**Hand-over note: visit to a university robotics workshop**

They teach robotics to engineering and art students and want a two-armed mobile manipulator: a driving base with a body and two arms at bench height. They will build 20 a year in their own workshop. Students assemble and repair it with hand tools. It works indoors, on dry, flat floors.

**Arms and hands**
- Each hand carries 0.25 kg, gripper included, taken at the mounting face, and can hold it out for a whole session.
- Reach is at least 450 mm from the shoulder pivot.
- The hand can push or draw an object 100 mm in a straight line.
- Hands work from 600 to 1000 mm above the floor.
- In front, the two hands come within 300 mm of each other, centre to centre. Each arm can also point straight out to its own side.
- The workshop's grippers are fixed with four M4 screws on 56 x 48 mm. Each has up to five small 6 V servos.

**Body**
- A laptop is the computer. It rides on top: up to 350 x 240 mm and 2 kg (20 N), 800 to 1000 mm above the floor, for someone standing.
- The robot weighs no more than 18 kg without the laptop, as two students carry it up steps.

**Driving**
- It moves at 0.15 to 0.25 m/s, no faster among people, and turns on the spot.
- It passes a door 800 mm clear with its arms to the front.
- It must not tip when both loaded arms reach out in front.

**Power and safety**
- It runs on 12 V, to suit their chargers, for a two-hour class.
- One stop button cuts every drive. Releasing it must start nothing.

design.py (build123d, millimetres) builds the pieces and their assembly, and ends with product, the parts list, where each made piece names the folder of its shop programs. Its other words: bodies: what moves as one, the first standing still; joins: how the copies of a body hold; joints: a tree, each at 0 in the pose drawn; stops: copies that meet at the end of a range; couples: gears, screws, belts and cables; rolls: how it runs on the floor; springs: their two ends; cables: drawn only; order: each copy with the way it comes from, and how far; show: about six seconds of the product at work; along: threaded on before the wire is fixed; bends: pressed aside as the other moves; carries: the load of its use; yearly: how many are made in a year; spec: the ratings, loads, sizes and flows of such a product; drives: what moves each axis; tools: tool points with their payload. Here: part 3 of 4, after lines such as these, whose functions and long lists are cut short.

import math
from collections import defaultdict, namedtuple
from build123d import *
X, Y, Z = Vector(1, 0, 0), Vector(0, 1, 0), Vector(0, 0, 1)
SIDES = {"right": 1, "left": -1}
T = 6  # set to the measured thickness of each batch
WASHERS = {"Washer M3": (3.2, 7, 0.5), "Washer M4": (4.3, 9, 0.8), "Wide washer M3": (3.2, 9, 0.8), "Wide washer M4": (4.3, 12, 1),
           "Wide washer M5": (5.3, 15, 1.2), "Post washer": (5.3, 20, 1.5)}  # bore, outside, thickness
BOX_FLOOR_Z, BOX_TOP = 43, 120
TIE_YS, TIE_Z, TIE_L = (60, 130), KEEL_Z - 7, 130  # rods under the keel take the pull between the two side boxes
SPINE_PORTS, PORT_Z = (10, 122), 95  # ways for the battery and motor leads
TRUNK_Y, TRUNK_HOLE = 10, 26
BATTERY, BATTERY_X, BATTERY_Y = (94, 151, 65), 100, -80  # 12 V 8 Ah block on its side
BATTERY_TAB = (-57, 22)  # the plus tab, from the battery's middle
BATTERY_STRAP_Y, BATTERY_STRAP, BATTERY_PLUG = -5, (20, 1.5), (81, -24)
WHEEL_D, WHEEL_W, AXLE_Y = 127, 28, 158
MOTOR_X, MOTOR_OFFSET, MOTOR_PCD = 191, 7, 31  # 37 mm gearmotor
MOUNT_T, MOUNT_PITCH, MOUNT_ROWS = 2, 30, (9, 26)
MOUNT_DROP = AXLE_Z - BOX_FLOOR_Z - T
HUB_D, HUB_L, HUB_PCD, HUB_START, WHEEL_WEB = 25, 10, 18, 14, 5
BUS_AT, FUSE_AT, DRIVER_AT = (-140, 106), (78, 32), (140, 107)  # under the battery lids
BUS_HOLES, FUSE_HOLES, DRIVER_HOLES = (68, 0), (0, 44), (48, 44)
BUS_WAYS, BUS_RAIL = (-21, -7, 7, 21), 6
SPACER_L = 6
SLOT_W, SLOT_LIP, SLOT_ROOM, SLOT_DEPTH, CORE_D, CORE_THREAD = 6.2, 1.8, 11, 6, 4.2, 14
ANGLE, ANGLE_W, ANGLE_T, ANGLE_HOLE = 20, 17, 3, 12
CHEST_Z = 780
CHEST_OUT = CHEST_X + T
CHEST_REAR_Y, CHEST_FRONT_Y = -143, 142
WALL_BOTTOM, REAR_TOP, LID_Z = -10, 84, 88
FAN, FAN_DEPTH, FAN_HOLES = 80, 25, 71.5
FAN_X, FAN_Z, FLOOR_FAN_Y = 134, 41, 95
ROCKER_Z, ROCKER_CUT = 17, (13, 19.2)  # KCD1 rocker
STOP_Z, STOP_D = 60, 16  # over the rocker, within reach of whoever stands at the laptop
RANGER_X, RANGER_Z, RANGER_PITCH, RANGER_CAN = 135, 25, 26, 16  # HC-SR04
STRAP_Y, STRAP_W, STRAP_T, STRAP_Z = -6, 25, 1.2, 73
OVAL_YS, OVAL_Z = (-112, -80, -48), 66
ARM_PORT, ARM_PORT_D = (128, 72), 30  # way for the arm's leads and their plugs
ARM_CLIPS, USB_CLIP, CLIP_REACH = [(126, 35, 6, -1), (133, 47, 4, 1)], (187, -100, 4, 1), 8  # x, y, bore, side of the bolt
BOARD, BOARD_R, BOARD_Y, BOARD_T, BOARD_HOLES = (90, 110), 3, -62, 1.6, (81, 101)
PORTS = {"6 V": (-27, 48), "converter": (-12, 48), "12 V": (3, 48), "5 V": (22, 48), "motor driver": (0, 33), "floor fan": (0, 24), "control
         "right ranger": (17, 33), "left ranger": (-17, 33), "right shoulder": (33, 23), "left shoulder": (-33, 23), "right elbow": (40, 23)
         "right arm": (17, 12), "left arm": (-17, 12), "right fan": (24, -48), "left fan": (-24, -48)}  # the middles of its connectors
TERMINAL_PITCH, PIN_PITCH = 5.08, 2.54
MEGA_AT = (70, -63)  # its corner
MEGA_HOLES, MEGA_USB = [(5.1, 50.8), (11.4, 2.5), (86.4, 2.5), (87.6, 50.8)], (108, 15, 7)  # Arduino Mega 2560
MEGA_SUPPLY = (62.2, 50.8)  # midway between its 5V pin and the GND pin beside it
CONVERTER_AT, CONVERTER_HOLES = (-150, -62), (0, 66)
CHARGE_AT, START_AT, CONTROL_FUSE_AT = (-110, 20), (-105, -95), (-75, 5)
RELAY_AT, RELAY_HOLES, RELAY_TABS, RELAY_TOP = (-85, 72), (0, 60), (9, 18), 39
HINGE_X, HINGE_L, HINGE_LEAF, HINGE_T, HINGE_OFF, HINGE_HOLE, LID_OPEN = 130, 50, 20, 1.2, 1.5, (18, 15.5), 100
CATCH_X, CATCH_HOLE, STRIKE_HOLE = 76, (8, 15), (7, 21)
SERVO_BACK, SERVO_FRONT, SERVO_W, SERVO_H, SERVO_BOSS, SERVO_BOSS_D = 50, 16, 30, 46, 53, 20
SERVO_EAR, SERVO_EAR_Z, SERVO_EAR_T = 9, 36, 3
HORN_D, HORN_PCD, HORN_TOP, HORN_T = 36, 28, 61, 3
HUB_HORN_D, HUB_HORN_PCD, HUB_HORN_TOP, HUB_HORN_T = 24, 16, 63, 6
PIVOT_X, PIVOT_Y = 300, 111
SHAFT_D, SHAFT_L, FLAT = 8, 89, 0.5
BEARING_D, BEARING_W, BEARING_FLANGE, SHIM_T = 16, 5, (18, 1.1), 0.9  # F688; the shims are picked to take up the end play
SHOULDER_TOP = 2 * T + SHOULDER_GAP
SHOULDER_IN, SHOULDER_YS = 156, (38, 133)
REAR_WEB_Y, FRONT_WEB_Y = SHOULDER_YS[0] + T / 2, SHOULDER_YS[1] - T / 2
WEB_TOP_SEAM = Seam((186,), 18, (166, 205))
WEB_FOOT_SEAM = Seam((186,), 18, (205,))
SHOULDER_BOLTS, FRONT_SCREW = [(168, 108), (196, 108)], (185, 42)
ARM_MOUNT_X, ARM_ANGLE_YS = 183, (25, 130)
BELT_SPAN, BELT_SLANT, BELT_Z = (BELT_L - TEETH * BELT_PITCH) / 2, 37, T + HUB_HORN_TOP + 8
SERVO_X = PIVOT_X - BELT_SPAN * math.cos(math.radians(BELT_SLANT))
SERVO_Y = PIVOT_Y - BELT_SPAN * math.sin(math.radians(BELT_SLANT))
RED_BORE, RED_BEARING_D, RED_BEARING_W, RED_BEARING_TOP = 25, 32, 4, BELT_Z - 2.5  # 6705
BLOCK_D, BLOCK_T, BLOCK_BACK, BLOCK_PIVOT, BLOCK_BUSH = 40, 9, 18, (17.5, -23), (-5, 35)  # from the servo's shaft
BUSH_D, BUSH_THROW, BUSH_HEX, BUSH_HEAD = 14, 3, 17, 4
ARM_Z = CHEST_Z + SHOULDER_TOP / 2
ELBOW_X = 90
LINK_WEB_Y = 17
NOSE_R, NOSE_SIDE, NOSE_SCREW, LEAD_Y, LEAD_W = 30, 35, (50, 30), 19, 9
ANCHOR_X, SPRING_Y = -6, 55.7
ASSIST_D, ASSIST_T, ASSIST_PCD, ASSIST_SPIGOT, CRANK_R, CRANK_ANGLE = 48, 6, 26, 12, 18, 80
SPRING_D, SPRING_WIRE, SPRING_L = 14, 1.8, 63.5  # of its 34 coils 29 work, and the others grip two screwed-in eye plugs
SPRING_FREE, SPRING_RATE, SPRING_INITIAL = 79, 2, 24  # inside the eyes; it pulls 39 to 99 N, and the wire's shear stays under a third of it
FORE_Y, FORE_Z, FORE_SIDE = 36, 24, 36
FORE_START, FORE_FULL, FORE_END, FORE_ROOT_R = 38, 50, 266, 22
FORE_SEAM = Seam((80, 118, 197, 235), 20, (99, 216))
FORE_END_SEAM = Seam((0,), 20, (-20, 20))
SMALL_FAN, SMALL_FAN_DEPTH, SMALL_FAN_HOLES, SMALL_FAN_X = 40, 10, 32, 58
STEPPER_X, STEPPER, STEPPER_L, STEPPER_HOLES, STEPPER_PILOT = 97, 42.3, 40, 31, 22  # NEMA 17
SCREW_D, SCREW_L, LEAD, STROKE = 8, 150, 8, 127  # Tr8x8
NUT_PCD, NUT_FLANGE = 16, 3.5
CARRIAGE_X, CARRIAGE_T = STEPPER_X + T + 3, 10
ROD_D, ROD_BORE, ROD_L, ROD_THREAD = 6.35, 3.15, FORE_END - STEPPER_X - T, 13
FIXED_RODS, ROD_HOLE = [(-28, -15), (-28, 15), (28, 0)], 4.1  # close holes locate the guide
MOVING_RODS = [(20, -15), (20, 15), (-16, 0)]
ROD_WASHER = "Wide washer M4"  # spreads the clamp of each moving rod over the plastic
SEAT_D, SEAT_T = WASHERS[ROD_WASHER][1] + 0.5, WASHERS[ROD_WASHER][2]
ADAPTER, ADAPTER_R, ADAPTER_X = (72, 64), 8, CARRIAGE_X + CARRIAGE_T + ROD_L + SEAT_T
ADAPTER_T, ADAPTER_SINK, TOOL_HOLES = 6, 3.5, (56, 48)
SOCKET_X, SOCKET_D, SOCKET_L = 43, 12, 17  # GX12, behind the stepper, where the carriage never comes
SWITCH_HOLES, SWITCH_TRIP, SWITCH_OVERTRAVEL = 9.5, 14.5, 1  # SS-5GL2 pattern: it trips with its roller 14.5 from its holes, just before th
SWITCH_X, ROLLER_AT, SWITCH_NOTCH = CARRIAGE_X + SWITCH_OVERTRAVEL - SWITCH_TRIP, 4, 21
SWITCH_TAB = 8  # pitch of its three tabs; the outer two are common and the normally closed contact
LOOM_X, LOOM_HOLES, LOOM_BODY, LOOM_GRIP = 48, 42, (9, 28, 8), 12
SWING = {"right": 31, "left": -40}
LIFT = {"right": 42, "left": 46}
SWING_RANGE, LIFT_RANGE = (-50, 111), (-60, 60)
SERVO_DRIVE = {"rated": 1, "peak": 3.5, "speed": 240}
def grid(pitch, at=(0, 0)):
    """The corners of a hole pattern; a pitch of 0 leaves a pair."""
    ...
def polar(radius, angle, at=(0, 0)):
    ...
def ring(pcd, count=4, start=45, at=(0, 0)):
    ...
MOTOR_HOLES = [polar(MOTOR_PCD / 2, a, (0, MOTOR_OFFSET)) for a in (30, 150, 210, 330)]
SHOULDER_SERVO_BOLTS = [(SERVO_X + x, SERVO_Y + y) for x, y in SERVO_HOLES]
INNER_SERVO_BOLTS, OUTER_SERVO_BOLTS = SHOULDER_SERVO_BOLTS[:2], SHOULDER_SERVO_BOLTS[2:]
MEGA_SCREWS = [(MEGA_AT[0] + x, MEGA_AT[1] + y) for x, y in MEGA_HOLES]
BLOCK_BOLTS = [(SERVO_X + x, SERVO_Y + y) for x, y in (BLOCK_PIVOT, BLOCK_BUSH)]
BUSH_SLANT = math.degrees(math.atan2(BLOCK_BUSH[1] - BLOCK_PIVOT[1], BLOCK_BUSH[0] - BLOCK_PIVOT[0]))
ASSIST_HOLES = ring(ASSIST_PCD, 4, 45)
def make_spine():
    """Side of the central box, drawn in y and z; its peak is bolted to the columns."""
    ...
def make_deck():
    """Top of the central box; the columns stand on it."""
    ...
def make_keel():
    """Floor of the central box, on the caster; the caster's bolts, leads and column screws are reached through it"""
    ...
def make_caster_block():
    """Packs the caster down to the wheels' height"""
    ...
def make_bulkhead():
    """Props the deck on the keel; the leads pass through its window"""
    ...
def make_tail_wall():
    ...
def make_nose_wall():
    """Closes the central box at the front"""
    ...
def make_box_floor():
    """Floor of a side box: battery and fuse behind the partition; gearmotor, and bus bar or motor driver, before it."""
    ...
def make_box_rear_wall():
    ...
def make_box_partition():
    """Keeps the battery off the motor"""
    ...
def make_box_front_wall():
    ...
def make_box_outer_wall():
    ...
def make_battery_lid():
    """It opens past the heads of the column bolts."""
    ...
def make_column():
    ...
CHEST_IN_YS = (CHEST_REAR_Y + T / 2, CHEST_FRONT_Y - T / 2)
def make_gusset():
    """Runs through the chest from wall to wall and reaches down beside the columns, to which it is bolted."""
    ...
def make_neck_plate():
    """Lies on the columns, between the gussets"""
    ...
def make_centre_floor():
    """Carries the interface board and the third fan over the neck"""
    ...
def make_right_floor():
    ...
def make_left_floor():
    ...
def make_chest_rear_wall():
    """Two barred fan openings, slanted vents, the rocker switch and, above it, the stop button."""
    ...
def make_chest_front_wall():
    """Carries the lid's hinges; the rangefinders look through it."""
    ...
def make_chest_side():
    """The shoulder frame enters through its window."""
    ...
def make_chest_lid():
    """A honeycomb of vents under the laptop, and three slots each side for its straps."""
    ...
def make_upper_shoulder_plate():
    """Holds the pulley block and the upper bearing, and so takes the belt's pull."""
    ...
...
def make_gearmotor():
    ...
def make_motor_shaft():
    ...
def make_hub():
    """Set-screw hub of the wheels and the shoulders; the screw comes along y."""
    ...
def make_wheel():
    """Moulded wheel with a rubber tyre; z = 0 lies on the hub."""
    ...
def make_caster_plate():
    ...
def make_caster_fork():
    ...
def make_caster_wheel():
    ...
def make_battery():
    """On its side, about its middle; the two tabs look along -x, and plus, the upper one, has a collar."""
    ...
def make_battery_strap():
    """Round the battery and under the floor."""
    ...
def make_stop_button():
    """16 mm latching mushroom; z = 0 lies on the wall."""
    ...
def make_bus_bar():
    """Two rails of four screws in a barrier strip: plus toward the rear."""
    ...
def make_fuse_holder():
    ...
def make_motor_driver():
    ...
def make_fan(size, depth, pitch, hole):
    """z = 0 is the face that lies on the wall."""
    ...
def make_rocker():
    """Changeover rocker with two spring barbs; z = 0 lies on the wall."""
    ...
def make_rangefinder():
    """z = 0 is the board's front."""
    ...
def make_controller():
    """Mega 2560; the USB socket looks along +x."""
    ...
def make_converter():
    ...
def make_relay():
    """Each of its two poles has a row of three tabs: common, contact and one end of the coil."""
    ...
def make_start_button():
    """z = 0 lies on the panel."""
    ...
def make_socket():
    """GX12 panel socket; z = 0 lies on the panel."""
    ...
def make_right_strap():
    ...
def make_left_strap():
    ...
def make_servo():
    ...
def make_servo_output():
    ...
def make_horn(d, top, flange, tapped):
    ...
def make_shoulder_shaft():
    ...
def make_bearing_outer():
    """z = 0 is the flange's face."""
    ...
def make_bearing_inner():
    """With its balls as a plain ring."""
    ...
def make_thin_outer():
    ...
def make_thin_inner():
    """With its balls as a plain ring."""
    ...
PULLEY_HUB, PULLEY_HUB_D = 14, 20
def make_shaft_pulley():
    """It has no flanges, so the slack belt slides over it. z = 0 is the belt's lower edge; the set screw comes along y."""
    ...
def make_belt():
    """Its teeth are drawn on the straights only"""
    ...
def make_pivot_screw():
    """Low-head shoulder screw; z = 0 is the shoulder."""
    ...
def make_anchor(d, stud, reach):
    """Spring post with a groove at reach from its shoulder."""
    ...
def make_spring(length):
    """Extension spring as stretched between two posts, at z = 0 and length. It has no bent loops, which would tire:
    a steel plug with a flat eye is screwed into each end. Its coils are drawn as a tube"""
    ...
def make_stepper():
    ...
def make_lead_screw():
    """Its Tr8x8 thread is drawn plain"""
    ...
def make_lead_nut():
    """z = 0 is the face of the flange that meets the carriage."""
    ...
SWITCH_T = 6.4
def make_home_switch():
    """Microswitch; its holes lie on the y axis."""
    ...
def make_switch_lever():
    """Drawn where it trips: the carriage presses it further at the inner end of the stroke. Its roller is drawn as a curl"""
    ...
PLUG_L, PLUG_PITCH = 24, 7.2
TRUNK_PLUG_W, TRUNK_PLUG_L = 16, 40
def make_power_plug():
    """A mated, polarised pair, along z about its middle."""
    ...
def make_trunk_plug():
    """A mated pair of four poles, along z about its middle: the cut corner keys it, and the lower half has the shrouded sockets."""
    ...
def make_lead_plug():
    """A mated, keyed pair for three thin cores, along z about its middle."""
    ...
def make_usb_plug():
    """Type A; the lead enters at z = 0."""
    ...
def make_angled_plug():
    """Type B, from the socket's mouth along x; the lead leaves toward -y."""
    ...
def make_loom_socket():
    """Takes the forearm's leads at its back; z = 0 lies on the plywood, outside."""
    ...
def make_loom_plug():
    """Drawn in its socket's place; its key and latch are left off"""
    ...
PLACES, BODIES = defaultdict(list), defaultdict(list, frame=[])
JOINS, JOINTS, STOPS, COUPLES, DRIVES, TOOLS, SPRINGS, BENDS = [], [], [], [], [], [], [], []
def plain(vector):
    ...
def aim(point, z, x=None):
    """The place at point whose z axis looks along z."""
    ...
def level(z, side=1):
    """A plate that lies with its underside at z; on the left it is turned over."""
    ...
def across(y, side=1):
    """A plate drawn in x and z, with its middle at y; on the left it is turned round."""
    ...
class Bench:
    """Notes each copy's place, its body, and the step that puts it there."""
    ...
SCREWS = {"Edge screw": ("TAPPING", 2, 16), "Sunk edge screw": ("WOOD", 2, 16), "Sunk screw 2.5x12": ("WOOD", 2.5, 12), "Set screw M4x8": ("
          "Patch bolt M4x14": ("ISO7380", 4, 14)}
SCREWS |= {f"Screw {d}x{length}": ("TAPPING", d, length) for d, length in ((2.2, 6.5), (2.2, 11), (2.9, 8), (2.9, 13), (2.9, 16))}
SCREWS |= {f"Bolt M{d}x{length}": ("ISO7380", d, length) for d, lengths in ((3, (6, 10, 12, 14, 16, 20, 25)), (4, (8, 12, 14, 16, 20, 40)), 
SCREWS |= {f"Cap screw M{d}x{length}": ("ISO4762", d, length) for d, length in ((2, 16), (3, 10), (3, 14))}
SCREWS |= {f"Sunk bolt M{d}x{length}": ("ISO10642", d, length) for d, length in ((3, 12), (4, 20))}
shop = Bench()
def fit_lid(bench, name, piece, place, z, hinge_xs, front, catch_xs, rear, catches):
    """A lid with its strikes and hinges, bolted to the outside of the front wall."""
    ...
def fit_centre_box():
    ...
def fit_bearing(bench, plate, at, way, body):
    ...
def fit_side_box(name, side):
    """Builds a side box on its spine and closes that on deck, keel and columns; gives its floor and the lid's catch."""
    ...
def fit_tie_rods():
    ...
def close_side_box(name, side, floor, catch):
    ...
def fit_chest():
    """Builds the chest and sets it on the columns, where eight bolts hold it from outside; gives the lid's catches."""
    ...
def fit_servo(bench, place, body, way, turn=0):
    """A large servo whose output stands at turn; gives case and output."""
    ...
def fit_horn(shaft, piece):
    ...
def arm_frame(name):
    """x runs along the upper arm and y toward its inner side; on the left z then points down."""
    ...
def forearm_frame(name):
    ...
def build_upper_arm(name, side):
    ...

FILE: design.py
def fit_shoulder(name, side):
    """Builds the shoulder frame round the upper arm and fixes it in the chest; gives the elbow's servo and bumper."""
    main, out, shoulder, rotor = shop.within(Pos(0, 0, CHEST_Z)), side * X, f"{name} shoulder", f"{name} shoulder servo"
    frame, pivot, under = main.aside(f"{name} shoulder frame"), Vector(side * PIVOT_X, PIVOT_Y), SHOULDER_TOP - T

    def at(points, z):
        return [(side * x, y, z) for x, y in points]

    plate = frame.fit(f"{name.title()} lower shoulder plate", level(0, side))
    frame.tee_nuts(plate, at(SHOULDER_BOLTS, T), Z)
    fit_bearing(frame, plate, pivot + Z * (T + BEARING_FLANGE[1]), -Z, shoulder)
    foot, back = frame.angle((side * CHEST_OUT, ARM_ANGLE_YS[0], T), out, Z)
    frame.bolts("Bolt M4x16", [foot], Z, ANGLE_T + T)
    frame.screws("Servo spacer", at(SHOULDER_SERVO_BOLTS, T), Z)
    seat = aim((side * SERVO_X, SERVO_Y, T), Z, out)
    servo = fit_servo(frame, seat, rotor, Z)
    frame.washered("Bolt M3x10", "Washer M3", at(SHOULDER_SERVO_BOLTS, T + SERVO_EAR_Z + SERVO_EAR_T), Z)
    frame.washered("Bolt M3x14", "Wide washer M3", at(OUTER_SERVO_BOLTS, 0), -Z)
    frame.fit("Rear shoulder web", across(REAR_WEB_Y, side), Z)
    web = frame.aside(f"{name} front web")
    web.tee_nuts(web.fit("Front shoulder web", across(FRONT_WEB_Y, side)), [(side * FRONT_SCREW[0], FRONT_WEB_Y - T / 2, FRONT_SCREW[1])], -Y)
    frame.mount(web, Z)
    frame.screws("Sunk edge screw", [(side * x, y, 0) for x in WEB_FOOT_SEAM.screws for y in (REAR_WEB_Y, FRONT_WEB_Y)], -Z)
    frame.fit("Shim", Pos(pivot + Z * (T + BEARING_FLANGE[1])), Z, body=shoulder)
    link, *elbow = build_upper_arm(name, side)
    frame.mount(link, Z, 80)
    frame.fit("Shim", Pos(pivot + Z * (under - BEARING_FLANGE[1] - SHIM_T)), Z, 45, body=shoulder)
    top = frame.aside(f"{name} upper plate")
    upper = top.fit("Upper shoulder plate", level(under, side))
    top.tee_nuts(upper, at(BLOCK_BOLTS, under), -Z)
    fit_bearing(top, upper, pivot + Z * (under - BEARING_FLANGE[1]), Z, shoulder)
    frame.mount(top, Z, 45)
    frame.screws("Edge screw", [(side * x, y, SHOULDER_TOP) for x in WEB_TOP_SEAM.screws for y in (REAR_WEB_Y, FRONT_WEB_Y)], Z)
    main.mount(frame, out, 80)

    main.washered("Bolt M4x14", "Washer M4", at(SHOULDER_BOLTS, -T), -Z, 40)
    main.screws("Screw 2.9x8", [(side * (ARM_MOUNT_X + x), SHOULDER_YS[0] - MOUNT_T, MOUNT_DROP + z) for x, z in MOTOR_HOLES], -Y)
    main.fit("Wide spacer", aim((side * FRONT_SCREW[0], SHOULDER_YS[1], FRONT_SCREW[1]), Y), Z, 60)
    main.washered("Bolt M4x20", "Washer M4", [(side * FRONT_SCREW[0], CHEST_FRONT_Y + T / 2, FRONT_SCREW[1])], Y)
    main.screws("Bolt M4x16", [back], out, path=[out * 32, -Y * 80])
    main.screws("Lock nut M4", [back - out * (ANGLE_T + T)], -out)
    for y in ARM_ANGLE_YS:
        main.brace((side * CHEST_OUT, y, SHOULDER_TOP), out, Z)

    shaft, support = main.within(seat, rotor), main.aside(f"{name} pulley block")
    fit_horn(shaft, "Hub horn")
    housing = support.fit(f"{name.title()} pulley block", Pos(side * SERVO_X, SERVO_Y, SHOULDER_TOP))
    place = Pos(side * SERVO_X, SERVO_Y, RED_BEARING_TOP - RED_BEARING_W)
    support.step(rings := [support.copy("Thin bearing outer ring", place), support.copy("Thin bearing inner ring", place, rotor)], Z)
    JOINS.append([rings[0], housing, "glue"])
    main.mount(support, Z)
    pivot_bolt, bush_bolt = at(BLOCK_BOLTS, SHOULDER_TOP + BLOCK_T)
    main.fit("Tension bush", Pos(bush_bolt) * Rot(0, 0, 90 + side * (BUSH_SLANT - 90)), Z)
    main.washered("Bolt M4x16", "Washer M4", [pivot_bolt], Z)
    main.washered("Bolt M4x20", "Washer M4", [Vector(bush_bolt) + Z * BUSH_HEAD], Z)
    red = shaft.fit("Servo pulley", Pos(0, 0, HUB_HORN_TOP), Z)
    JOINS.append([red, rings[1], "glue"])  # it sets with the pulley screwed down, so the bearing takes no end load
    shaft.screws("Bolt M3x25", [(*p, HUB_HORN_TOP + RED_TOP) for p in ring(HUB_HORN_PCD)], Z)
    head = Bench(None, arm_frame(name) * aim(side * Z * (CHEST_Z + BELT_Z - ARM_Z), side * Z, side * Y), shoulder, shop.steps)
    black = head.fit("Shaft pulley", way=Z)
    head.screws("Set screw M4x8", [(0, SHAFT_D / 2 - FLAT + 8, -PULLEY_HUB / 2)], Y)
    middle = (side * (PIVOT_X + SERVO_X) / 2, (PIVOT_Y + SERVO_Y) / 2, BELT_Z)
    belt = main.fit("Belt", Pos(middle) * Rot(0, 0, side * BELT_SLANT), in_place="wound")  # it is hooked round the red pulley and slid onto the black one
    main.washered("Bolt M3x14", "Wide washer M3", at(INNER_SERVO_BOLTS, 0), -Z, 40)
    main.joint(shoulder, "hinge", "frame", (*pivot,), side * Z, range=[a - SWING[name] for a in SWING_RANGE])
    main.joint(rotor, "hinge", "frame", (side * SERVO_X, SERVO_Y, BELT_Z), side * Z)  # the servo turns through 180 degrees, not all round
    COUPLES.append({"follows": rotor, "drive": shoulder, "between": [red, black], "belt": belt})
    DRIVES.append({"joint": shoulder, "by": servo, **SERVO_DRIVE})
    return elbow


def spring_ends(name):
    """The two posts of the assist spring, in the upper arm's frame."""
    x, z = polar(CRANK_R, CRANK_ANGLE + LIFT[name])
    return Vector(ANCHOR_X, SPRING_Y, 0), Vector(ELBOW_X + x, SPRING_Y, SIDES[name] * z)


def fit_forearm(name, side, servo, bumper):
    elbow, slide, rotor, up = f"{name} elbow", f"{name} extension", f"{name} lead screw", side * Z
    fore, wall = Bench(f"{name} forearm", forearm_frame(name), elbow), FORE_Y + T

    def facing(x):
        return aim((x, 0, 0), X, Y)

    fore.fit("Stepper plate", facing(STEPPER_X))
    unit = [fore.copy("Stepper", facing(STEPPER_X)), fore.copy("Lead screw", facing(STEPPER_X), rotor), fore.copy("Lead nut", facing(CARRIAGE_X), slide)]
    fore.step(unit, -X, SCREW_L + 10)
    stop = fore.screws("Cap screw M3x10", [(STEPPER_X + T, *p) for p in grid((STEPPER_HOLES, STEPPER_HOLES))], X)[0]
    fore.screws("Rod", [(STEPPER_X + T, *p) for p in FIXED_RODS], X)
    fore.screws("Bolt M4x16", [(STEPPER_X, *p) for p in FIXED_RODS], -X)
    runner = fore.aside(f"{name} carriage", slide)
    carriage = runner.fit("Carriage", facing(CARRIAGE_X))
    runner.screws(ROD_WASHER, [(CARRIAGE_X + CARRIAGE_T - SEAT_T, *p) for p in MOVING_RODS], X)
    runner.screws("Rod", [(CARRIAGE_X + CARRIAGE_T, *p) for p in MOVING_RODS], X)
    runner.screws("Sunk bolt M4x20", [(CARRIAGE_X + 0.1, *p) for p in MOVING_RODS], -X)
    fore.mount(runner, X, ROD_L + 5)
    fore.within(body=slide).screws("Cap screw M3x14", [(CARRIAGE_X + CARRIAGE_T, *p) for p in ring(NUT_PCD)], X)
    bottom, _ = [fore.fit(piece, Pos(way * (FORE_Z + T / 2) - Z * T / 2), way) for piece, way in (("Forearm bottom", -up), ("Forearm top", up))]
    for way in (-up, up):
        fore.screws("Edge screw", [X * (STEPPER_X + T / 2) + way * (FORE_Z + T)], way)
    socket = aim(X * LOOM_X - up * (FORE_Z + T), -up, X)
    fore.fit("Loom socket", socket, -up)
    fore.within(socket).screws("Screw 2.2x6.5", [(*p, 2) for p in grid((0, LOOM_HOLES))], Z)

    outer = fore.aside(f"{name} outer side")
    outer.fit("Outer forearm side", across(-FORE_Y - T / 2))
    fan = outer.within(aim((SMALL_FAN_X, -wall, 0), -Y, X))
    fan.fit("Forearm fan", way=Z)
    fan.screws("Screw 2.9x16", [(*p, SMALL_FAN_DEPTH) for p in grid((SMALL_FAN_HOLES, SMALL_FAN_HOLES))], Z)
    outer.step(switch := [outer.copy(piece, aim((SWITCH_X, -FORE_Y, 0), Y, X)) for piece in ("Home switch", "Home switch lever")], Y)
    BENDS.append([switch[1], carriage])
    outer.screws("Screw 2.2x11", [(x, SWITCH_T - FORE_Y, z) for x, z in grid((0, SWITCH_HOLES), (SWITCH_X, 0))], Y)
    inner = fore.aside(f"{name} inner side")
    inner.fit("Inner forearm side", across(FORE_Y + T / 2))
    inner.screws("Tool socket", [(SOCKET_X, wall, 0)], Y, 20)
    inner.screws("Socket nut", [(SOCKET_X, FORE_Y, 0)], -Y, 15)
    wheel = inner.fit("Assist wheel", aim((0, wall + ASSIST_T, 0), -Y, X), Y)
    inner.screws("Sunk screw 2.5x12", [(x, wall + ASSIST_T, z) for x, z in ASSIST_HOLES], Y)
    x, z = polar(CRANK_R, side * CRANK_ANGLE)
    JOINS.append([*inner.screws("Wheel insert", [(x, wall + ASSIST_T, z)], Y), wheel, "press"])  # knurled, and melted in
    inner.screws("Short spring post", [(x, wall + ASSIST_T, z)], Y, 10)
    for group, way in ((outer, -Y), (inner, Y)):
        fore.mount(group, way)
        fore.screws("Edge screw", [Vector(x, 0, z * (FORE_Z + T / 2)) + way * wall for x in FORE_SEAM.screws for z in (-1, 1)], way)
    front = fore.fit("Forearm front", facing(FORE_END), X)
    fore.screws("Edge screw", [(FORE_END + T, y, z * (FORE_Z + T / 2)) for y in FORE_END_SEAM.screws for z in (-1, 1)], X)
    fore.screws("Bolt M4x16", [(FORE_END + T, *p) for p in FIXED_RODS], X)
    tip = fore.within(body=slide)
    tip.screws(ROD_WASHER, [(ADAPTER_X - SEAT_T, *p) for p in MOVING_RODS], X)
    adapter = tip.fit("Adapter plate", facing(ADAPTER_X), X)
    tip.washered("Patch bolt M4x14", ROD_WASHER, [(ADAPTER_X + ADAPTER_T - ADAPTER_SINK, *p) for p in MOVING_RODS], X)

    main = shop.within(forearm_frame(name), elbow)
    main.mount(fore, X, 70)
    main.screws("Bolt M3x10", [(x, -wall, z) for x, z in ring(HORN_PCD, 4, 0)], -Y)
    main.fit("Loom plug", socket, -up, 10)
    link = shop.within(arm_frame(name), f"{name} shoulder")
    link.screws("Pivot screw", [(ELBOW_X, NOSE_SIDE, 0)], Y, 25)
    a, b = spring_ends(name)
    spring = link.fit(f"{name.title()} spring", aim(a, b - a, Y.cross(b - a)), Y, 15)
    SPRINGS.append({"copy": spring, "from": [link.body, link.at(*a)], "to": [elbow, link.at(*b)]})
    main.joint(elbow, "hinge", link.body, (0, 0, 0), -side * Y, range=[a - LIFT[name] for a in LIFT_RANGE])
    main.joint(slide, "slide", elbow, (CARRIAGE_X, 0, 0), X, range=[0, STROKE])
    main.joint(rotor, "hinge", elbow, (STEPPER_X, 0, 0), -X)
    STOPS.append({"joint": elbow, "at": LIFT_RANGE[0] - LIFT[name], "between": [bottom, bumper]})
    STOPS.extend([{"joint": slide, "at": 0, "between": [carriage, stop]}, {"joint": slide, "at": STROKE, "between": [carriage, front]}])
    COUPLES.append({"follows": rotor, "drive": slide, "ratio": 360 / LEAD, "between": unit[1:], "unit": True})
    DRIVES.extend([{"joint": elbow, "by": servo, **SERVO_DRIVE}, {"joint": slide, "by": unit[:2], "rated": 60, "peak": 120, "speed": 50}])
    TOOLS.append({"on": adapter, "at": main.at(ADAPTER_X + ADAPTER_T, 0, 0), "payload_kg": 0.25})

def fit_electrics(catches):
    chest = shop.within(Pos(0, 0, CHEST_Z))
    under_stop = [Z * 10, Y * 10, Z * 100]  # the stop button's back reaches just over the board's edge
    chest.board("Interface board", Pos(0, BOARD_Y, SPACER_L), grid(BOARD_HOLES, (0, BOARD_Y)), 0, under_stop, path=[-Z * 10, -Y * 160])
    chest.board("Controller", Pos(*MEGA_AT, SPACER_L), MEGA_SCREWS, 0)
    chest.fit("Angled USB plug", Pos(*MEGA_AT, SPACER_L) * Pos(MEGA_USB), path=[X * 12, Z * 100])
    chest.flanged("Converter", CONVERTER_AT, CONVERTER_HOLES, 0)
    chest.flanged("Drive relay", RELAY_AT, RELAY_HOLES, 0)
    chest.flanged("Control fuse holder", CONTROL_FUSE_AT, FUSE_HOLES, 0)
    for clip in [USB_CLIP] + [(side * x, y, bore, side * way) for side in SIDES.values() for x, y, bore, way in ARM_CLIPS]:
        chest.clip(*clip)
    chest.fit("Floor fan", Pos(0, FLOOR_FAN_Y), Z, 100)
    chest.bolts("Bolt M4x40", [(*p, FAN_DEPTH) for p in grid((FAN_HOLES, FAN_HOLES), (0, FLOOR_FAN_Y))], Z, T + FAN_DEPTH, path=[-Z * 10, Y * 100])
    for piece, at in (("Charging socket", CHARGE_AT), ("Start button", START_AT)):
        chest.screws(piece, [(*at, -T)], -Z, 40)
        chest.screws("Socket nut", [(*at, 0)], Z, 15)
    for k, (name, side) in enumerate(SIDES.items(), 1):
        strap = chest.fit(f"{name.title()} strap", aim((side * CHEST_OUT, STRAP_Y, 0), -side * Y, side * X), in_place="threaded")
        JOINS.append([strap, f"Chest side-{k}", "linked"])
    fit_lid(chest, "chest lid", "Chest lid", level(LID_Z), LID_Z, [HINGE_X, -HINGE_X], CHEST_FRONT_Y, [CATCH_X, -CATCH_X], CHEST_REAR_Y, catches)


fit_centre_box()
boxes = {name: fit_side_box(name, side) for name, side in SIDES.items()}
fit_tie_rods()
for name, side in SIDES.items():
    close_side_box(name, side, *boxes[name])
lid_catches = fit_chest()
for name, side in SIDES.items():
    fit_forearm(name, side, *fit_shoulder(name, side))
fit_electrics(lid_catches)


# ======================================================================== Wiring
# 12 V, 4 A at work; with every drive and tool stalled 19.5 A. The power wire is 1.5 mm2, for 21 A.
#   Two 8 Ah batteries, each with its plug and 10 A fuse, in parallel > trunk > first pole of the drive relay (30 A) > trunk > bus bar.
#   The trunk's four power wires part at one keyed plug, which fits no other: battery plus, switched plus down, and plus and minus up to the interface board.
#   Relay coil, 0.15 A: 5 A control fuse > rocker (run, or charging socket) > stop button > start button, which the relay's second pole bridges > coil.
#   The stop button drops the relay and so cuts every drive; nothing moves again until it is released and the start button, under the chest, is pressed.
#   Bus bar > motor driver (2 x 7 A) > two wires to each gearmotor (3 A stalled); five signal wires from the interface board.
#   Bus bar > trunk > interface board > 3 A resettable fuse > two A4988 (2 A) > arm looms > steppers (set to 1 A).
#   Interface board > 1 A resettable fuse > three 80 mm fans and, by the looms, two 40 mm fans > fan transistor.
# 6 V, 20 A: interface board > converter > interface board > a 1.35 A resettable fuse and a three-wire lead to each of the four servos;
#   a 3 A resettable fuse and two of the loom's 0.14 mm2 cores to each tool socket, whose seven pins are 6 V, ground and the signals of five gripper servos.
#   The home switch shares the tool's two ground cores. It opens at home, so a broken lead stops the homing run.
#   A servo's fuse carries the 1 A of rated torque for good, and the 3.5 A of a start for some seconds. It is sure to trip at 2.7 A, so it cuts off a blocked servo;
#   it resets when the stop button has taken the power away.
# 5 V, 0.15 A: regulator on the interface board > driver logic, two rangefinders, by the looms the two home switches, and through a diode the controller.
# The USB lead brings the commands, and keeps the controller alive while the relay is open. A divider shows it the 12 V rail:
#   when that falls it ends all pulses and drops its commands, and it homes the extensions before it takes new ones.
# Each servo has its own driver and potentiometer; there are no brakes and no other encoders. Without power a loaded forearm sinks onto its bumper.
CABLES = []
RED, BLACK, GREY, BROWN, ORANGE = "red rubber", "black rubber", "light grey rubber", "#5a2c2c rubber", "#c86a20 rubber"
TWIN, SERVO_LEAD = (RED, BLACK), (BROWN, RED, ORANGE)
WIRE, TOOL_LEAD, THIN, LOOM, BEND = 2.2, 4, 1.3, 6, 4
TRUNK_PLUG_Z = 215


def run(bench, d, *corners):
    """Points and directions along straights that are joined by bends of BEND diameters."""
    corners = [Vector(c) for c in corners]
    ways = [(b - a).normalized() for a, b in zip(corners, corners[1:])]
    wanted = [0] + [BEND * d * math.tan(math.radians(a.get_angle(b)) / 2) for a, b in zip(ways, ways[1:])] + [0]
    share = [min(1, ((b - a).length - 0.3) / max(u + v, 0.1)) for a, b, u, v in zip(corners, corners[1:], wanted, wanted[1:])]
    points = [(corners[0], ways[0])]
    for k in range(1, len(corners) - 1):
        reach = wanted[k] * min(share[k - 1], share[k])
        points += [(corners[k] - ways[k - 1] * reach, ways[k - 1]), (corners[k] + ways[k] * reach, ways[k])]
    return [[bench.body, bench.at(*p), bench.way(way)] for p, way in [*points, (corners[-1], ways[-1])]]


def cable(d, finish, *runs):
    CABLES.append({"d": d, "finish": finish, "through": [point for part in runs for point in part]})


def lead(bench, d, finish, *corners):
    cable(d, finish, run(bench, d, *corners))


def ribbon(finishes, pins, points, poles=None):
    """Thin cores that lie side by side, and spread at their end onto a row of pins; on their first body they may keep to a plug's row of poles."""
    steps, ways = [Vector(pins) * THIN], [Vector(way) for _, _, way in points]
    for after, before in zip(ways[::-1], ways[-2::-1]):
        turn = after.cross(before)
        steps.insert(0, steps[0].rotate(Axis((0, 0, 0), turn), after.get_angle(before)) if turn.length > 0.01 else steps[0])
    steps[-1] = Vector(pins) * PIN_PITCH
    if poles:
        steps = [Vector(poles) * PIN_PITCH if body == points[0][0] else step for (body, _, _), step in zip(points, steps)]
    for k, finish in enumerate(finishes):
        cable(THIN, finish, [[body, plain(Vector(point) + step * (k - (len(finishes) - 1) / 2)), way] for (body, point, way), step in zip(points, steps)])


def flat_lead(bench, finishes, pins, *corners):
    ribbon(finishes, bench.way(pins), run(bench, THIN * (1 + len(finishes) / 10), *corners))


def port(name, high, base=0):
    """From a height above a header of the interface board down to its pins."""
    x, y = PORTS[name]
    return [(x, y + BOARD_Y, base + z) for z in (high, SPACER_L + BOARD_T)]


def terminal(name, pin, high, base=0):
    """From a height before a screw terminal into its mouth; pin is 1 for plus and -1 for minus."""
    x, y, z = PORTS[name][0] + pin * TERMINAL_PITCH / 2, PORTS[name][1] + BOARD_Y, SPACER_L + BOARD_T + 3.5
    return [(x, y + 16, base + high), (x, y + 16, base + z), (x, y + 4, base + z)]


def relay(pole, tab, high, base=0):
    """From a height down onto a tab of the relay; pole is 1 for the drives and -1 for the hold."""
    x, y = RELAY_AT[0] + pole * RELAY_TABS[0], RELAY_AT[1] + {"common": -1, "contact": 0, "coil": 1}[tab] * RELAY_TABS[1]
    return [(x, y, base + z) for z in (high, RELAY_TOP)]


def rocker(x, pin, high, base=0):
    """From a height over the interface board down to a pin of the rocker: 1 to run, 0 common, -1 to charge."""
    z = base + ROCKER_Z + 7 * pin
    return [(x, -72, base + high), (x, -108, base + high), (x, -108, z), (0, CHEST_REAR_Y + 16, z)]


def wire_base():
    floor, pole, (rear_port, front_port) = BOX_FLOOR_Z + T, PLUG_PITCH / 2, SPINE_PORTS
    plug_foot, plug_top = TRUNK_PLUG_Z - TRUNK_PLUG_L / 2, TRUNK_PLUG_Z + TRUNK_PLUG_L / 2

    def lane(x, across_port, up_port):
        """A place in line with the spines' front ports, which take three rows of three wires."""
        return x, front_port + 4.5 * across_port, PORT_Z + 4.5 * up_port

    def to_bus(way, rail, *place):
        """Through the left port and down onto a screw of the bus bar; rail is 1 for plus."""
        x, y = BUS_AT[0] + BUS_WAYS[way], BUS_AT[1] - rail * BUS_RAIL
        return [lane(-80, *place), (x, y, lane(0, *place)[2]), (x, y, floor + 11)]

    def driver(x, y, high):
        """Up from a terminal of the motor driver."""
        return [(DRIVER_AT[0] + x, DRIVER_AT[1] + y, z) for z in (floor + SPACER_L + 12, high)]

    for side in SIDES.values():
        def at(*corners):
            return [(side * x, y, z) for x, y, z in corners]

        tab_x, tab_y, (x, y), (fuse_x, fuse_y) = BATTERY_X - 6, BATTERY_Y + BATTERY[1] / 2 + BATTERY_TAB[0], BATTERY_PLUG, FUSE_AT
        for finish, sign in ((RED, 1), (BLACK, -1)):  # the left battery is rolled over, so its plus is the lower tab
            z, pin = floor + BATTERY[2] / 2 + side * sign * BATTERY_TAB[1], PORT_Z + sign * pole
            rise = [(x, tab_y, z), (x, tab_y + 4, pin)] if z < PORT_Z else [(x + 4, tab_y, z), (x + 4, tab_y + 9, (z + pin) / 2), (x, tab_y + 18, pin)]
            lead(shop, WIRE, finish, *at((tab_x, tab_y, z), *rise, (x, y - PLUG_L / 2, pin)))
        lead(shop, WIRE, RED, *at((x, y + PLUG_L / 2, PORT_Z + pole), (x + 10, y + 40, PORT_Z + pole), (x + 10, fuse_y + 13, PORT_Z + pole), (fuse_x, fuse_y + 13, 76), (fuse_x, fuse_y + 13, floor + 11)))
        pin = (side * WIRE / 2 - pole, TRUNK_Y - pole)
        lead(shop, WIRE, RED, *at((fuse_x, fuse_y - 13, floor + 11), (fuse_x, fuse_y - 13, 99), (58, rear_port, 99)), (pin[0], TRUNK_Y, 99), (*pin, 135), (*pin, plug_foot))
        place = (1 if side > 0 else 0, -1)
        lead(shop, WIRE, BLACK, *at((x, y + PLUG_L / 2, PORT_Z - pole), (x, rear_port, PORT_Z - pole), (15, rear_port, PORT_Z - pole)), lane(side * 15, *place), *to_bus(3 if side > 0 else 0, -1, *place))
        for finish, way in ((RED, -1), (BLACK, 1)):
            turn, tab, place = 80 - 4 * way, AXLE_Y + 12 * way, (max(way, 0), 1)
            start = driver(10 + 4 * way, side * 21, 88 + 2 * way if side > 0 else lane(0, *place)[2])
            over = [(turn, *start[1][1:])] if side > 0 else [lane(80, *place), lane(-turn, *place)]
            lead(shop, WIRE, finish, *start, *over, *at((turn, tab, 76.5), (MOTOR_X - 89, tab, 76.5)))
    for finish, rail, place in ((RED, 1, (-1, 1)), (BLACK, -1, (1, 0))):
        lead(shop, WIRE, finish, *driver(-23, 11 - 2.5 * rail, lane(0, *place)[2]), lane(80, *place), *to_bus(1, rail, *place))

    def trunk(angle):
        return [(*polar(2.8, angle, (0, TRUNK_Y)), z) for z in (TRUNK_PLUG_Z + 2 * PLUG_L, CHEST_Z - 36)]

    def to_relay(pole, tab, high):
        over, down = relay(pole, tab, high, CHEST_Z)
        return [(-30, over[1], over[2]), over, down]

    ends = {(-1, -1): (RED, [], 234, [(-2, TRUNK_Y - 2, CHEST_Z + 49), *to_relay(1, "common", 49)]),
            (1, -1): (RED, [*to_bus(3, 1, -1, -1)[::-1], lane(-10, -1, -1), (-10, 40, 87)], 306, [(2, TRUNK_Y - 2, CHEST_Z + 53), *to_relay(1, "contact", 53)]),
            (-1, 1): (BLACK, [*to_bus(2, -1, 0, 0)[::-1], lane(-pole, 0, 0)], 162, terminal("12 V", -1, -4, CHEST_Z)),
            (1, 1): (RED, [*to_bus(2, 1, -1, 0)[::-1], lane(pole, -1, 0)], 90, terminal("12 V", 1, -4, CHEST_Z))}
    shop.fit("Trunk plug", Pos(0, TRUNK_Y, TRUNK_PLUG_Z), X, 20)
    for (pin, row), (finish, below, angle, above) in ends.items():
        x, y = pin * pole, TRUNK_Y + row * pole
        if below:
            lead(shop, WIRE, finish, *below, (x, y, PORT_Z), (x, y, plug_foot))
        lead(shop, WIRE, GREY, (x, y, plug_top), (x, y, plug_top + 10), *trunk(angle), *above)
    flat_lead(shop, [GREY] * 5, X, (DRIVER_AT[0] - 23.5, DRIVER_AT[1] - 8, floor + SPACER_L + 10), driver(-23.5, -8, PORT_Z - 4.5)[1], lane(80, 0, -1), lane(9, 0, -1),
              (9, 50, 101), (0, TRUNK_Y + 11.5, 101), (0, TRUNK_Y + 11.5, TRUNK_PLUG_Z + PLUG_L), (0, TRUNK_Y + 5, TRUNK_PLUG_Z + 2 * PLUG_L),
              (0, TRUNK_Y + 5, CHEST_Z + 50), *port("motor driver", 50, CHEST_Z))


def wire_chest():
    chest = shop.within(Pos(0, 0, CHEST_Z))
    x, y = CONVERTER_AT[0] + 29, CONVERTER_AT[1]
    for k, (name, pin) in enumerate([("converter", 1), ("converter", -1), ("6 V", 1), ("6 V", -1)]):
        high = 48 - 4 * k
        lead(chest, WIRE, RED if pin > 0 else BLACK, (x, y - 12 + 8 * k, 9), (x + 16, y - 12 + 8 * k, 9), (x + 40, -22, high), (-40, -22, high), *terminal(name, pin, high))
    x, y = CHARGE_AT
    lead(chest, WIRE, RED, (x - 2, y, 11), (x - 2, y, 28), (-80, -98, 28), (-36, -100, 28), (-12, -112, ROCKER_Z - 5), (0, CHEST_REAR_Y + 16, ROCKER_Z - 7))
    lead(chest, WIRE, BLACK, (x + 2, y, 11), (x + 2, y, 28), (-30, y + 4, 28), *terminal("12 V", -1, 28))
    lead(chest, THIN, BLACK, *relay(1, "coil", 46)[::-1], (RELAY_AT[0], 102, 46), (x + 2, 102, 46), (x + 2, y + 2, 46), (x + 2, y + 2, 11))
    x, y = CONTROL_FUSE_AT
    lead(chest, WIRE, RED, *relay(1, "common", 48)[::-1], (x, y + 13, 48), (x, y + 13, 11))
    lead(chest, WIRE, RED, (x, y - 13, 11), (x, y - 13, 60), (-62, -60, 60), *rocker(-4, 0, 60))
    stop_y = CHEST_REAR_Y + 27  # the back of the stop button
    lead(chest, THIN, GREY, (4, stop_y, STOP_Z - 4), *rocker(4, 1, STOP_Z - 4)[1:])
    lead(chest, THIN, GREY, (4, stop_y, STOP_Z + 4), (4, -72, 65), (0, TRUNK_Y - 5, 65), (-30, 54, 65), *relay(-1, "common", 65))
    lead(chest, THIN, RED, *relay(-1, "contact", 46)[::-1], *relay(-1, "coil", 46))
    x, y = START_AT
    for pin, tab, high in ((1, "common", 64), (-1, "contact", 68)):
        lead(chest, THIN, GREY, (x + 2 * pin, y, 11), (x + 2 * pin, y, high), *relay(-1, tab, high))
    flat_lead(chest, TWIN, X, (0, FLOOR_FAN_Y - FAN / 2, 20), (0, 42, 20), (-12, 30, 56), *port("floor fan", 56))
    x, y = MEGA_AT
    lead(chest, LOOM, GREY, (x + 6, y + 24, 16), (x + 6, y + 24, 54), *port("controller", 54))  # 34 cores drawn as one bundle
    for finish, pin in ((RED, 1), (BLACK, -1)):
        header = (x + MEGA_SUPPLY[0] + pin * PIN_PITCH / 2, y + MEGA_SUPPLY[1])
        lead(chest, THIN, finish, (*header, 16), (*header, 30), (100, -18 + pin, 30), (44, -18 + pin, 30), *terminal("5 V", pin, 30 + 2 * pin))
    usb, end = OVAL_YS[-1], (232, OVAL_YS[-1], -370)
    x, y, high = USB_CLIP[0], y + MEGA_USB[1] - 14, SPACER_L + MEGA_USB[2]
    lead(chest, USB_CLIP[2], BLACK, (x, y, high), (x, y - 6, high), (x, y - 24, 3), (x, -128, 3), (x, -128, 45), (x, usb, OVAL_Z), (245, usb, OVAL_Z), (285, usb, 25),
         (306, usb, -50), (304, usb, -125), (262, usb, -215), (222, usb, -275), (end[0], usb, -340), end)
    chest.fit("USB plug", Pos(*end), -Y)


def wire_arm(name, side):
    chest, link = shop.within(Pos(0, 0, CHEST_Z)), shop.within(arm_frame(name), f"{name} shoulder")
    fore = shop.within(forearm_frame(name), f"{name} elbow")

    def at(*corners):
        return [(side * x, y, z) for x, y, z in corners]

    def up(*corners):
        return [(x, y, side * z) for x, y, z in corners]

    flat_lead(chest, TWIN, X, *at((FAN_X - FAN / 2, -120, 30), (76, -120, 30), (70, -98, 34), (40, -98, 34)), *port(f"{name} fan", 34))
    flat_lead(chest, [GREY] * 4, X, *at((RANGER_X, CHEST_IN_YS[1] - 16, RANGER_Z), (RANGER_X, 104, RANGER_Z), (118, 96, 60), (26, 40, 60)), *port(f"{name} ranger", 60))
    flat_lead(chest, SERVO_LEAD, Y, *at((SERVO_X - SERVO_BACK, SERVO_Y, 14), (152, SERVO_Y, 14), (140, 40, 54), (34, 24, 54)), *port(f"{name} shoulder", 54))

    back, grip = LOOM_BODY[2] - FORE_Z - T, -LOOM_GRIP - FORE_Z - T
    lead(fore, TOOL_LEAD, BLACK, *up((SOCKET_X, FORE_Y + T - SOCKET_L, 0), (SOCKET_X, 5, 0), (LOOM_X - 1, 5, back)))
    for finish, tab in ((RED, -1), (BLACK, 1)):
        x, y, z, pin = LOOM_X - 2, SWITCH_T / 2 - FORE_Y, tab * SWITCH_TAB, tab * PIN_PITCH / 2 - 2
        lead(fore, THIN, finish, *up((SWITCH_X - 6.5, y, z), (x, y, z), (x, pin, z), (x, pin, back)))
    flat_lead(fore, TWIN * 2, Y, *up((STEPPER_X - STEPPER_L, -7, 3), (LOOM_X + 2, -7, 3), (LOOM_X + 2, -7, back)))
    flat_lead(fore, TWIN, Y, *up((SMALL_FAN_X - SMALL_FAN / 2, -46, -2), (22, -46, -8), (14, -46, -33), (20, -30, -33), (36, -30, -14), (LOOM_X - 2, -11, -14), (LOOM_X - 2, -11, back)))

    # The loom's 16 cores are drawn as one; it and the elbow's lead hang free from the arm to their clips
    (x, _, bore, _), y = ARM_CLIPS[0], ARM_PORT[1] + 8
    low = at((PIVOT_X - 30, PIVOT_Y - 20, -135), (x + 70, y, -135))
    cable(LOOM, BROWN, run(fore, LOOM, *up((LOOM_X, 0, grip), (LOOM_X, 0, grip - 10))),
          run(chest, LOOM, *low, *at((x, y, -60), (x, y, bore / 2 + 1), (x, 15, bore / 2 + 1), (110, -25, 44), (70, -48, 44)), *port(f"{name} arm", 44)))
    (x, _, bore, _), y = ARM_CLIPS[1], ARM_PORT[1] + 3
    low = at((PIVOT_X - 30, PIVOT_Y - 8, -95), (x + 70, y + 12, -95))
    plug, z = 58, -34
    link.fit("Lead plug", aim(*up((plug, LEAD_Y, z)), X, Y), -side * Z, 10)
    flat_lead(link, SERVO_LEAD, Y, *up((ELBOW_X + SERVO_FRONT, LEAD_Y, 0), (ELBOW_X + 36, LEAD_Y, 0), (ELBOW_X + 36, LEAD_Y, -16), (ELBOW_X + 18, LEAD_Y, z), (plug + PLUG_L / 2, LEAD_Y, z)))
    ribbon(SERVO_LEAD, Y, run(link, WIRE, *up((plug - PLUG_L / 2, LEAD_Y, z), (32, LEAD_Y, z), (24, LEAD_Y, z - 22)))
           + run(chest, WIRE, *low, *at((x, y, -45), (x, y, bore / 2 + 1), (x, 30, bore / 2 + 1), (x, 30, 38), (40, 30, 38)), *port(f"{name} elbow", 38)), link.way(Y))


wire_base()
wire_chest()
for name, side in SIDES.items():
    wire_arm(name, side)


def copies(piece, shape=None):
    shape = shape or (make_sleeve(*WASHERS[piece]) if piece in WASHERS else make_screw(*SCREWS[piece]))
    return [place * shape for place in PLACES[piece]]


if __name__ == "__main__":
    assembly = Compound(children=[
        *copies("Spine", make_spine()),  # Spine
        *copies("Deck", make_deck()),  # Deck
        *copies("Keel", make_keel()),  # Keel
        *copies("Caster block", make_caster_block()),  # Caster block
        *copies("Bulkhead", make_bulkhead()),  # Bulkhead
        *copies("Tail wall", make_tail_wall()),  # Tail wall
        *copies("Nose wall", make_nose_wall()),  # Nose wall
        *copies("Box floor", make_box_floor()),  # Box floor
        *copies("Box rear wall", make_box_rear_wall()),  # Box rear wall
        *copies("Box partition", make_box_partition()),  # Box partition
        *copies("Box front wall", make_box_front_wall()),  # Box front wall
        *copies("Box outer wall", make_box_outer_wall()),  # Box outer wall
        *copies("Battery lid", make_battery_lid()),  # Battery lid
        *copies("Gusset", make_gusset()),  # Gusset
        *copies("Neck plate", make_neck_plate()),  # Neck plate
        *copies("Centre floor", make_centre_floor()),  # Centre floor
        *copies("Right floor", make_right_floor()),  # Right floor
        *copies("Left floor", make_left_floor()),  # Left floor
        *copies("Chest rear wall", make_chest_rear_wall()),  # Chest rear wall
        *copies("Chest front wall", make_chest_front_wall()),  # Chest front wall
        *copies("Chest side", make_chest_side()),  # Chest side
        *copies("Chest lid", make_chest_lid()),  # Chest lid
        *copies("Upper shoulder plate", make_upper_shoulder_plate()),  # Upper shoulder plate
        *copies("Right lower shoulder plate", make_right_lower_shoulder_plate()),  # Right lower shoulder plate
        *copies("Left lower shoulder plate", make_left_lower_shoulder_plate()),  # Left lower shoulder plate
        *copies("Rear shoulder web", make_rear_shoulder_web()),  # Rear shoulder web
        *copies("Front shoulder web", make_front_shoulder_web()),  # Front shoulder web
        *copies("Link top", make_link_top()),  # Link top
        *copies("Link bottom", make_link_bottom()),  # Link bottom
        *copies("Outer link web", make_outer_link_web()),  # Outer link web
        *copies("Inner link web", make_inner_link_web()),  # Inner link web
        *copies("Outer forearm side", make_outer_forearm_side()),  # Outer forearm side
        *copies("Inner forearm side", make_inner_forearm_side()),  # Inner forearm side
        *copies("Forearm top", make_forearm_top()),  # Forearm top
        *copies("Forearm bottom", make_forearm_bottom()),  # Forearm bottom
        *copies("Stepper plate", make_stepper_plate()),  # Stepper plate
        *copies("Forearm front", make_forearm_front()),  # Forearm front
        *copies("Column", make_column()),  # Column
        *copies("Rod", make_rod()),  # Rod
        *copies("Servo pulley", make_servo_pulley()),  # Servo pulley
        *copies("Right pulley block", make_right_pulley_block()),  # Right pulley block
        *copies("Left pulley block", make_left_pulley_block()),  # Left pulley block
        *copies("Tension bush", make_tension_bush()),  # Tension bush
        *copies("Elbow nose", make_elbow_nose()),  # Elbow nose
        *copies("Left elbow nose", make_left_elbow_nose()),  # Left elbow nose
        *copies("Assist wheel", make_assist_wheel()),  # Assist wheel
        *copies("Carriage", make_carriage()),  # Carriage
        *copies("Adapter plate", make_adapter_plate()),  # Adapter plate
        *copies("Interface board", make_interface_board()),  # Interface board
        *copies("Edge screw"),  # Edge screw
        *copies("Sunk edge screw"),  # Sunk edge screw
        *copies("Sunk screw 2.5x12"),  # Sunk screw 2.5x12
        *copies("Screw 2.2x6.5"),  # Screw 2.2x6.5
        *copies("Screw 2.2x11"),  # Screw 2.2x11
        *copies("Screw 2.9x8"),  # Screw 2.9x8
        *copies("Screw 2.9x13"),  # Screw 2.9x13
        *copies("Screw 2.9x16"),  # Screw 2.9x16
        *copies("Bolt M3x6"),  # Bolt M3x6
        *copies("Bolt M3x10"),  # Bolt M3x10
        *copies("Bolt M3x12"),  # Bolt M3x12
        *copies("Bolt M3x14"),  # Bolt M3x14
        *copies("Bolt M3x16"),  # Bolt M3x16
        *copies("Bolt M3x20"),  # Bolt M3x20
        *copies("Bolt M3x25"),  # Bolt M3x25
        *copies("Bolt M4x8"),  # Bolt M4x8
        *copies("Bolt M4x12"),  # Bolt M4x12
        *copies("Bolt M4x14"),  # Bolt M4x14
        *copies("Bolt M4x16"),  # Bolt M4x16
        *copies("Bolt M4x20"),  # Bolt M4x20
        *copies("Bolt M4x40"),  # Bolt M4x40
        *copies("Bolt M5x16"),  # Bolt M5x16
        *copies("Patch bolt M4x14"),  # Patch bolt M4x14
        *copies("Cap screw M2x16"),  # Cap screw M2x16
        *copies("Cap screw M3x10"),  # Cap screw M3x10
        *copies("Cap screw M3x14"),  # Cap screw M3x14
        *copies("Sunk bolt M3x12"),  # Sunk bolt M3x12
        *copies("Sunk bolt M4x20"),  # Sunk bolt M4x20
        *copies("Set screw M4x8"),  # Set screw M4x8
        *copies("Tie rod", make_tie_rod()),  # Tie rod
        *copies("Nut M2", make_nut(2, 4, 1.6)),  # Nut M2
        *copies("Lock nut M3", make_nut(3, 5.5, 2.4, 1.6)),  # Lock nut M3
        *copies("Lock nut M4", make_nut(4, 7, 3.2, 1.8)),  # Lock nut M4
        *copies("Lock nut M5", make_nut(5, 8, 4.7, 1.5)),  # Lock nut M5
        *copies("Tee nut", make_tee_nut()),  # Tee nut
        *copies("Washer M3"),  # Washer M3
        *copies("Washer M4"),  # Washer M4
        *copies("Wide washer M3"),  # Wide washer M3
        *copies("Wide washer M4"),  # Wide washer M4
        *copies("Wide washer M5"),  # Wide washer M5
        *copies("Post washer"),  # Post washer
        *copies("Pivot insert", make_insert(5, 8)),  # Pivot insert
        *copies("Wheel insert", make_insert(4, ASSIST_T)),  # Wheel insert
        *copies("Sliding nut", make_sliding_nut()),  # Sliding nut
        *copies("Spacer", make_sleeve(3.2, 6, SPACER_L)),  # Spacer
        *copies("Small spacer", make_sleeve(2.4, 4, SPACER_L)),  # Small spacer
        *copies("Wide spacer", make_sleeve(4.3, 10, SPACER_L)),  # Wide spacer
        *copies("Servo spacer", make_sleeve(3, 8, SERVO_EAR_Z)),  # Servo spacer
        *copies("Shim", make_sleeve(SHAFT_D + 0.05, 11, SHIM_T)),  # Shim
        *copies("Angle support", make_angle()),  # Angle support
        *copies("Cable clip 4", make_clip(4)),  # Cable clip 4
        *copies("Cable clip 6", make_clip(6)),  # Cable clip 6
        *copies("Motor mount", make_motor_mount()),  # Motor mount
        *copies("Hinge fixed leaf", make_hinge_fixed()),  # Hinge fixed leaf
        *copies("Hinge moving leaf", make_hinge_moving()),  # Hinge moving leaf
        *copies("Catch", make_catch()),  # Catch
        *copies("Strike", make_strike()),  # Strike
        *copies("Gearmotor", make_gearmotor()),  # Gearmotor
        *copies("Gearmotor shaft", make_motor_shaft()),  # Gearmotor shaft
        *copies("Hub", make_hub()),  # Hub
        *copies("Wheel", make_wheel()),  # Wheel
        *copies("Caster plate", make_caster_plate()),  # Caster plate
        *copies("Caster fork", make_caster_fork()),  # Caster fork
        *copies("Caster wheel", make_caster_wheel()),  # Caster wheel
        *copies("Battery", make_battery()),  # Battery
        *copies("Battery strap", make_battery_strap()),  # Battery strap
        *copies("Stop button", make_stop_button()),  # Stop button
        *copies("Stop button nut", make_nut(STOP_D, 19, 4)),  # Stop button nut
        *copies("Bus bar", make_bus_bar()),  # Bus bar
        *copies("Fuse holder", make_fuse_holder()),  # Fuse holder
        *copies("Control fuse holder", make_fuse_holder()),  # Control fuse holder
        *copies("Drive relay", make_relay()),  # Drive relay
        *copies("Start button", make_start_button()),  # Start button
        *copies("Motor driver", make_motor_driver()),  # Motor driver
        *copies("Lit fan", make_fan(FAN, FAN_DEPTH, FAN_HOLES, 4.3)),  # Lit fan
        *copies("Floor fan", make_fan(FAN, FAN_DEPTH, FAN_HOLES, 4.3)),  # Floor fan
        *copies("Forearm fan", make_fan(SMALL_FAN, SMALL_FAN_DEPTH, SMALL_FAN_HOLES, 3.3)),  # Forearm fan
        *copies("Rocker switch", make_rocker()),  # Rocker switch
        *copies("Rangefinder", make_rangefinder()),  # Rangefinder
        *copies("Controller", make_controller()),  # Controller
        *copies("Converter", make_converter()),  # Converter
        *copies("Charging socket", make_socket()),  # Charging socket
        *copies("Tool socket", make_socket()),  # Tool socket
        *copies("Socket nut", make_nut(SOCKET_D, 14, 3)),  # Socket nut
        *copies("Right strap", make_right_strap()),  # Right strap
        *copies("Left strap", make_left_strap()),  # Left strap
        *copies("Servo", make_servo()),  # Servo
        *copies("Servo output", make_servo_output()),  # Servo output
        *copies("Horn", make_horn(HORN_D, HORN_TOP, HORN_T, ring(HORN_PCD, 8, 0))),  # Horn
        *copies("Hub horn", make_horn(HUB_HORN_D, HUB_HORN_TOP, HUB_HORN_T, ring(HUB_HORN_PCD))),  # Hub horn
        *copies("Shoulder shaft", make_shoulder_shaft()),  # Shoulder shaft
        *copies("Bearing outer ring", make_bearing_outer()),  # Bearing outer ring
        *copies("Bearing inner ring", make_bearing_inner()),  # Bearing inner ring
        *copies("Thin bearing outer ring", make_thin_outer()),  # Thin bearing outer ring
        *copies("Thin bearing inner ring", make_thin_inner()),  # Thin bearing inner ring
        *copies("Shaft pulley", make_shaft_pulley()),  # Shaft pulley
        *copies("Belt", make_belt()),  # Belt
        *copies("Pivot screw", make_pivot_screw()),  # Pivot screw
        *copies("Bumper", make_bumper()),  # Bumper
        *copies("Long spring post", make_anchor(5, 15, SPRING_Y - LINK_WEB_Y - T / 2 - WASHERS["Post washer"][2])),  # Long spring post
        *copies("Short spring post", make_anchor(4, 5.5, SPRING_Y - FORE_Y - T - ASSIST_T)),  # Short spring post
        *copies("Right spring", make_spring(math.dist(*spring_ends("right")))),  # Right spring
        *copies("Left spring", make_spring(math.dist(*spring_ends("left")))),  # Left spring
        *copies("Stepper", make_stepper()),  # Stepper
        *copies("Lead screw", make_lead_screw()),  # Lead screw
        *copies("Lead nut", make_lead_nut()),  # Lead nut
        *copies("Home switch", make_home_switch()),  # Home switch
        *copies("Home switch lever", make_switch_lever()),  # Home switch lever
        *copies("Power plug", make_power_plug()),  # Power plug
        *copies("Trunk plug", make_trunk_plug()),  # Trunk plug
        *copies("Lead plug", make_lead_plug()),  # Lead plug
        *copies("USB plug", make_usb_plug()),  # USB plug
        *copies("Angled USB plug", make_angled_plug()),  # Angled USB plug
        *copies("Loom socket", make_loom_socket()),  # Loom socket
        *copies("Loom plug", make_loom_plug()),  # Loom plug
    ])


def thread(d, pitch, start, way, length, male=False):
    return {"male": male, "d": d, "pitch": pitch, "from": plain(start), "to": plain(Vector(start) + way * length)}


def m3(points, z, way, length):
    return [thread(3, 0.5, (*p, z), way, length) for p in points]

def made(piece, material, finish, **more):
    return {piece: {"folder": piece.lower().replace(" ", "_"), "material": material, "finish": finish, **more}}


def bought(name, finish, material, grams, threads=(), **more):
    return {"bought": name, "finish": finish, "material": material, "grams": grams, **({"threads": list(threads)} if threads else {}), **more}


PLYWOOD = ["Spine", "Deck", "Keel", "Caster block", "Bulkhead", "Tail wall", "Nose wall", "Box floor", "Box rear wall", "Box partition", "Box front wall", "Box outer wall",
           "Battery lid", "Gusset", "Neck plate", "Centre floor", "Right floor", "Left floor", "Chest rear wall", "Chest front wall", "Chest side", "Chest lid",
           "Upper shoulder plate", "Right lower shoulder plate", "Left lower shoulder plate", "Rear shoulder web", "Front shoulder web", "Link top", "Link bottom",
           "Outer link web", "Inner link web", "Outer forearm side", "Inner forearm side", "Forearm top", "Forearm bottom", "Stepper plate", "Forearm front"]
GEARMOTOR = "geared DC motor 37 mm, 12 V 3 A, 27 rpm, 8 mm D-shaft"
CASTER = "swivel caster 51 x 25, 64 high"
SERVO = "giant-scale servo 66 x 30 x 58, 6 V, 3.5 A and 3.5 N m stalled, 180 degrees"
STEPPER_SET = "NEMA 17 stepper motor 12 V 1.2 A with lead screw Tr8x8 x 150 and nut"
BEARING = "flanged ball bearing F688ZZ 8 x 16 x 5"
THIN_BEARING = "thin ball bearing 6705-2RS 25 x 32 x 4"
HINGE = "stop hinge 50 x 40, 100 degrees"
SPRING = (f"music wire extension spring {SPRING_D} x {SPRING_WIRE}, free length {SPRING_FREE}, {SPRING_RATE} N/mm, {SPRING_INITIAL} N initial tension, "
          f"with screwed-in eye plugs on a coil of {SPRING_L}")
LIMIT_SWITCH = "roller limit switch 20 x 10, 5 A"
STRAP = "webbing strap 25 mm with buckle"
HUB_THREADS = m3(ring(HUB_PCD), 0, Z, HUB_L) + [thread(4, 0.7, (0, HUB_D / 2, HUB_L / 2), -Y, 8.5)]
SOCKET_THREAD = [thread(SOCKET_D, 1, (0, 0, 0), -Z, 11, True)]
PIECES = {}
for plate in PLYWOOD:
    PIECES |= made(plate, "plywood", "plywood")
PIECES |= made("Column", "aluminium 6063-T6", "aluminium", threads=[thread(5, 0.8, (0, 0, 0), Z, CORE_THREAD)])
PIECES |= made("Rod", "aluminium 6061-T6", "aluminium", threads=[thread(4, 0.7, (0, 0, z), way, ROD_THREAD) for z, way in ((0, Z), (ROD_L, -Z))])
PIECES |= made("Servo pulley", "PETG", "#d8323c plastic")
for piece in ("Right pulley block", "Left pulley block", "Tension bush"):
    PIECES |= made(piece, "PETG", "#e8dcc0 plastic")
for piece in ("Elbow nose", "Left elbow nose", "Carriage"):
    PIECES |= made(piece, "PETG", "dark grey plastic")
PIECES |= made("Assist wheel", "PETG", "black plastic") | made("Adapter plate", "PC", "clear") | made("Interface board", "FR4", "green plastic")
PIECES |= {piece: {"bought": f"{kind} {'' if kind in ('TAPPING', 'WOOD') else 'M'}{d}x{length}"} for piece, (kind, d, length) in SCREWS.items()}
PIECES |= {
    "Patch bolt M4x14": bought("button head screw M4 x 14 with nylon locking patch", "zinc steel", "bolt steel 23MnB4", 1.8, [thread(4, 0.7, (0, 0, 0), -Z, 14, True)]),
    "Tie rod": {"bought": f"ROD M4x{TIE_L}"},
    "Nut M2": {"bought": "ISO4032 M2"},
    **{f"Lock nut M{d}": {"bought": f"ISO10511 M{d}"} for d in (3, 4, 5)},
    "Tee nut": bought("pronged tee nut M4 x 5", "zinc steel", "mild steel S235", 1.3, [thread(4, 0.7, (0, 0, 0.8), -Z, 5.8)]),
    **{f"Washer M{d}": {"bought": f"ISO7089 M{d}"} for d in (3, 4)},
    "Wide washer M3": bought("wide washer 3.2 x 9 x 0.8", "zinc steel", "mild steel S235", 0.35),
    "Wide washer M4": bought("wide washer 4.3 x 12 x 1", "zinc steel", "mild steel S235", 0.8),
    "Post washer": bought("wide washer 5.3 x 20 x 1.5", "zinc steel", "mild steel S235", 3.4),
    "Wide washer M5": bought("wide washer 5.3 x 15 x 1.2", "zinc steel", "mild steel S235", 1.5),
    **{f"Cable clip {bore}": bought(f"nylon P-clip {bore} mm", "black plastic", "PA6", 0.6) for bore in (4, 6)},
    "Pivot insert": {"bought": "INSERT M5x8"},
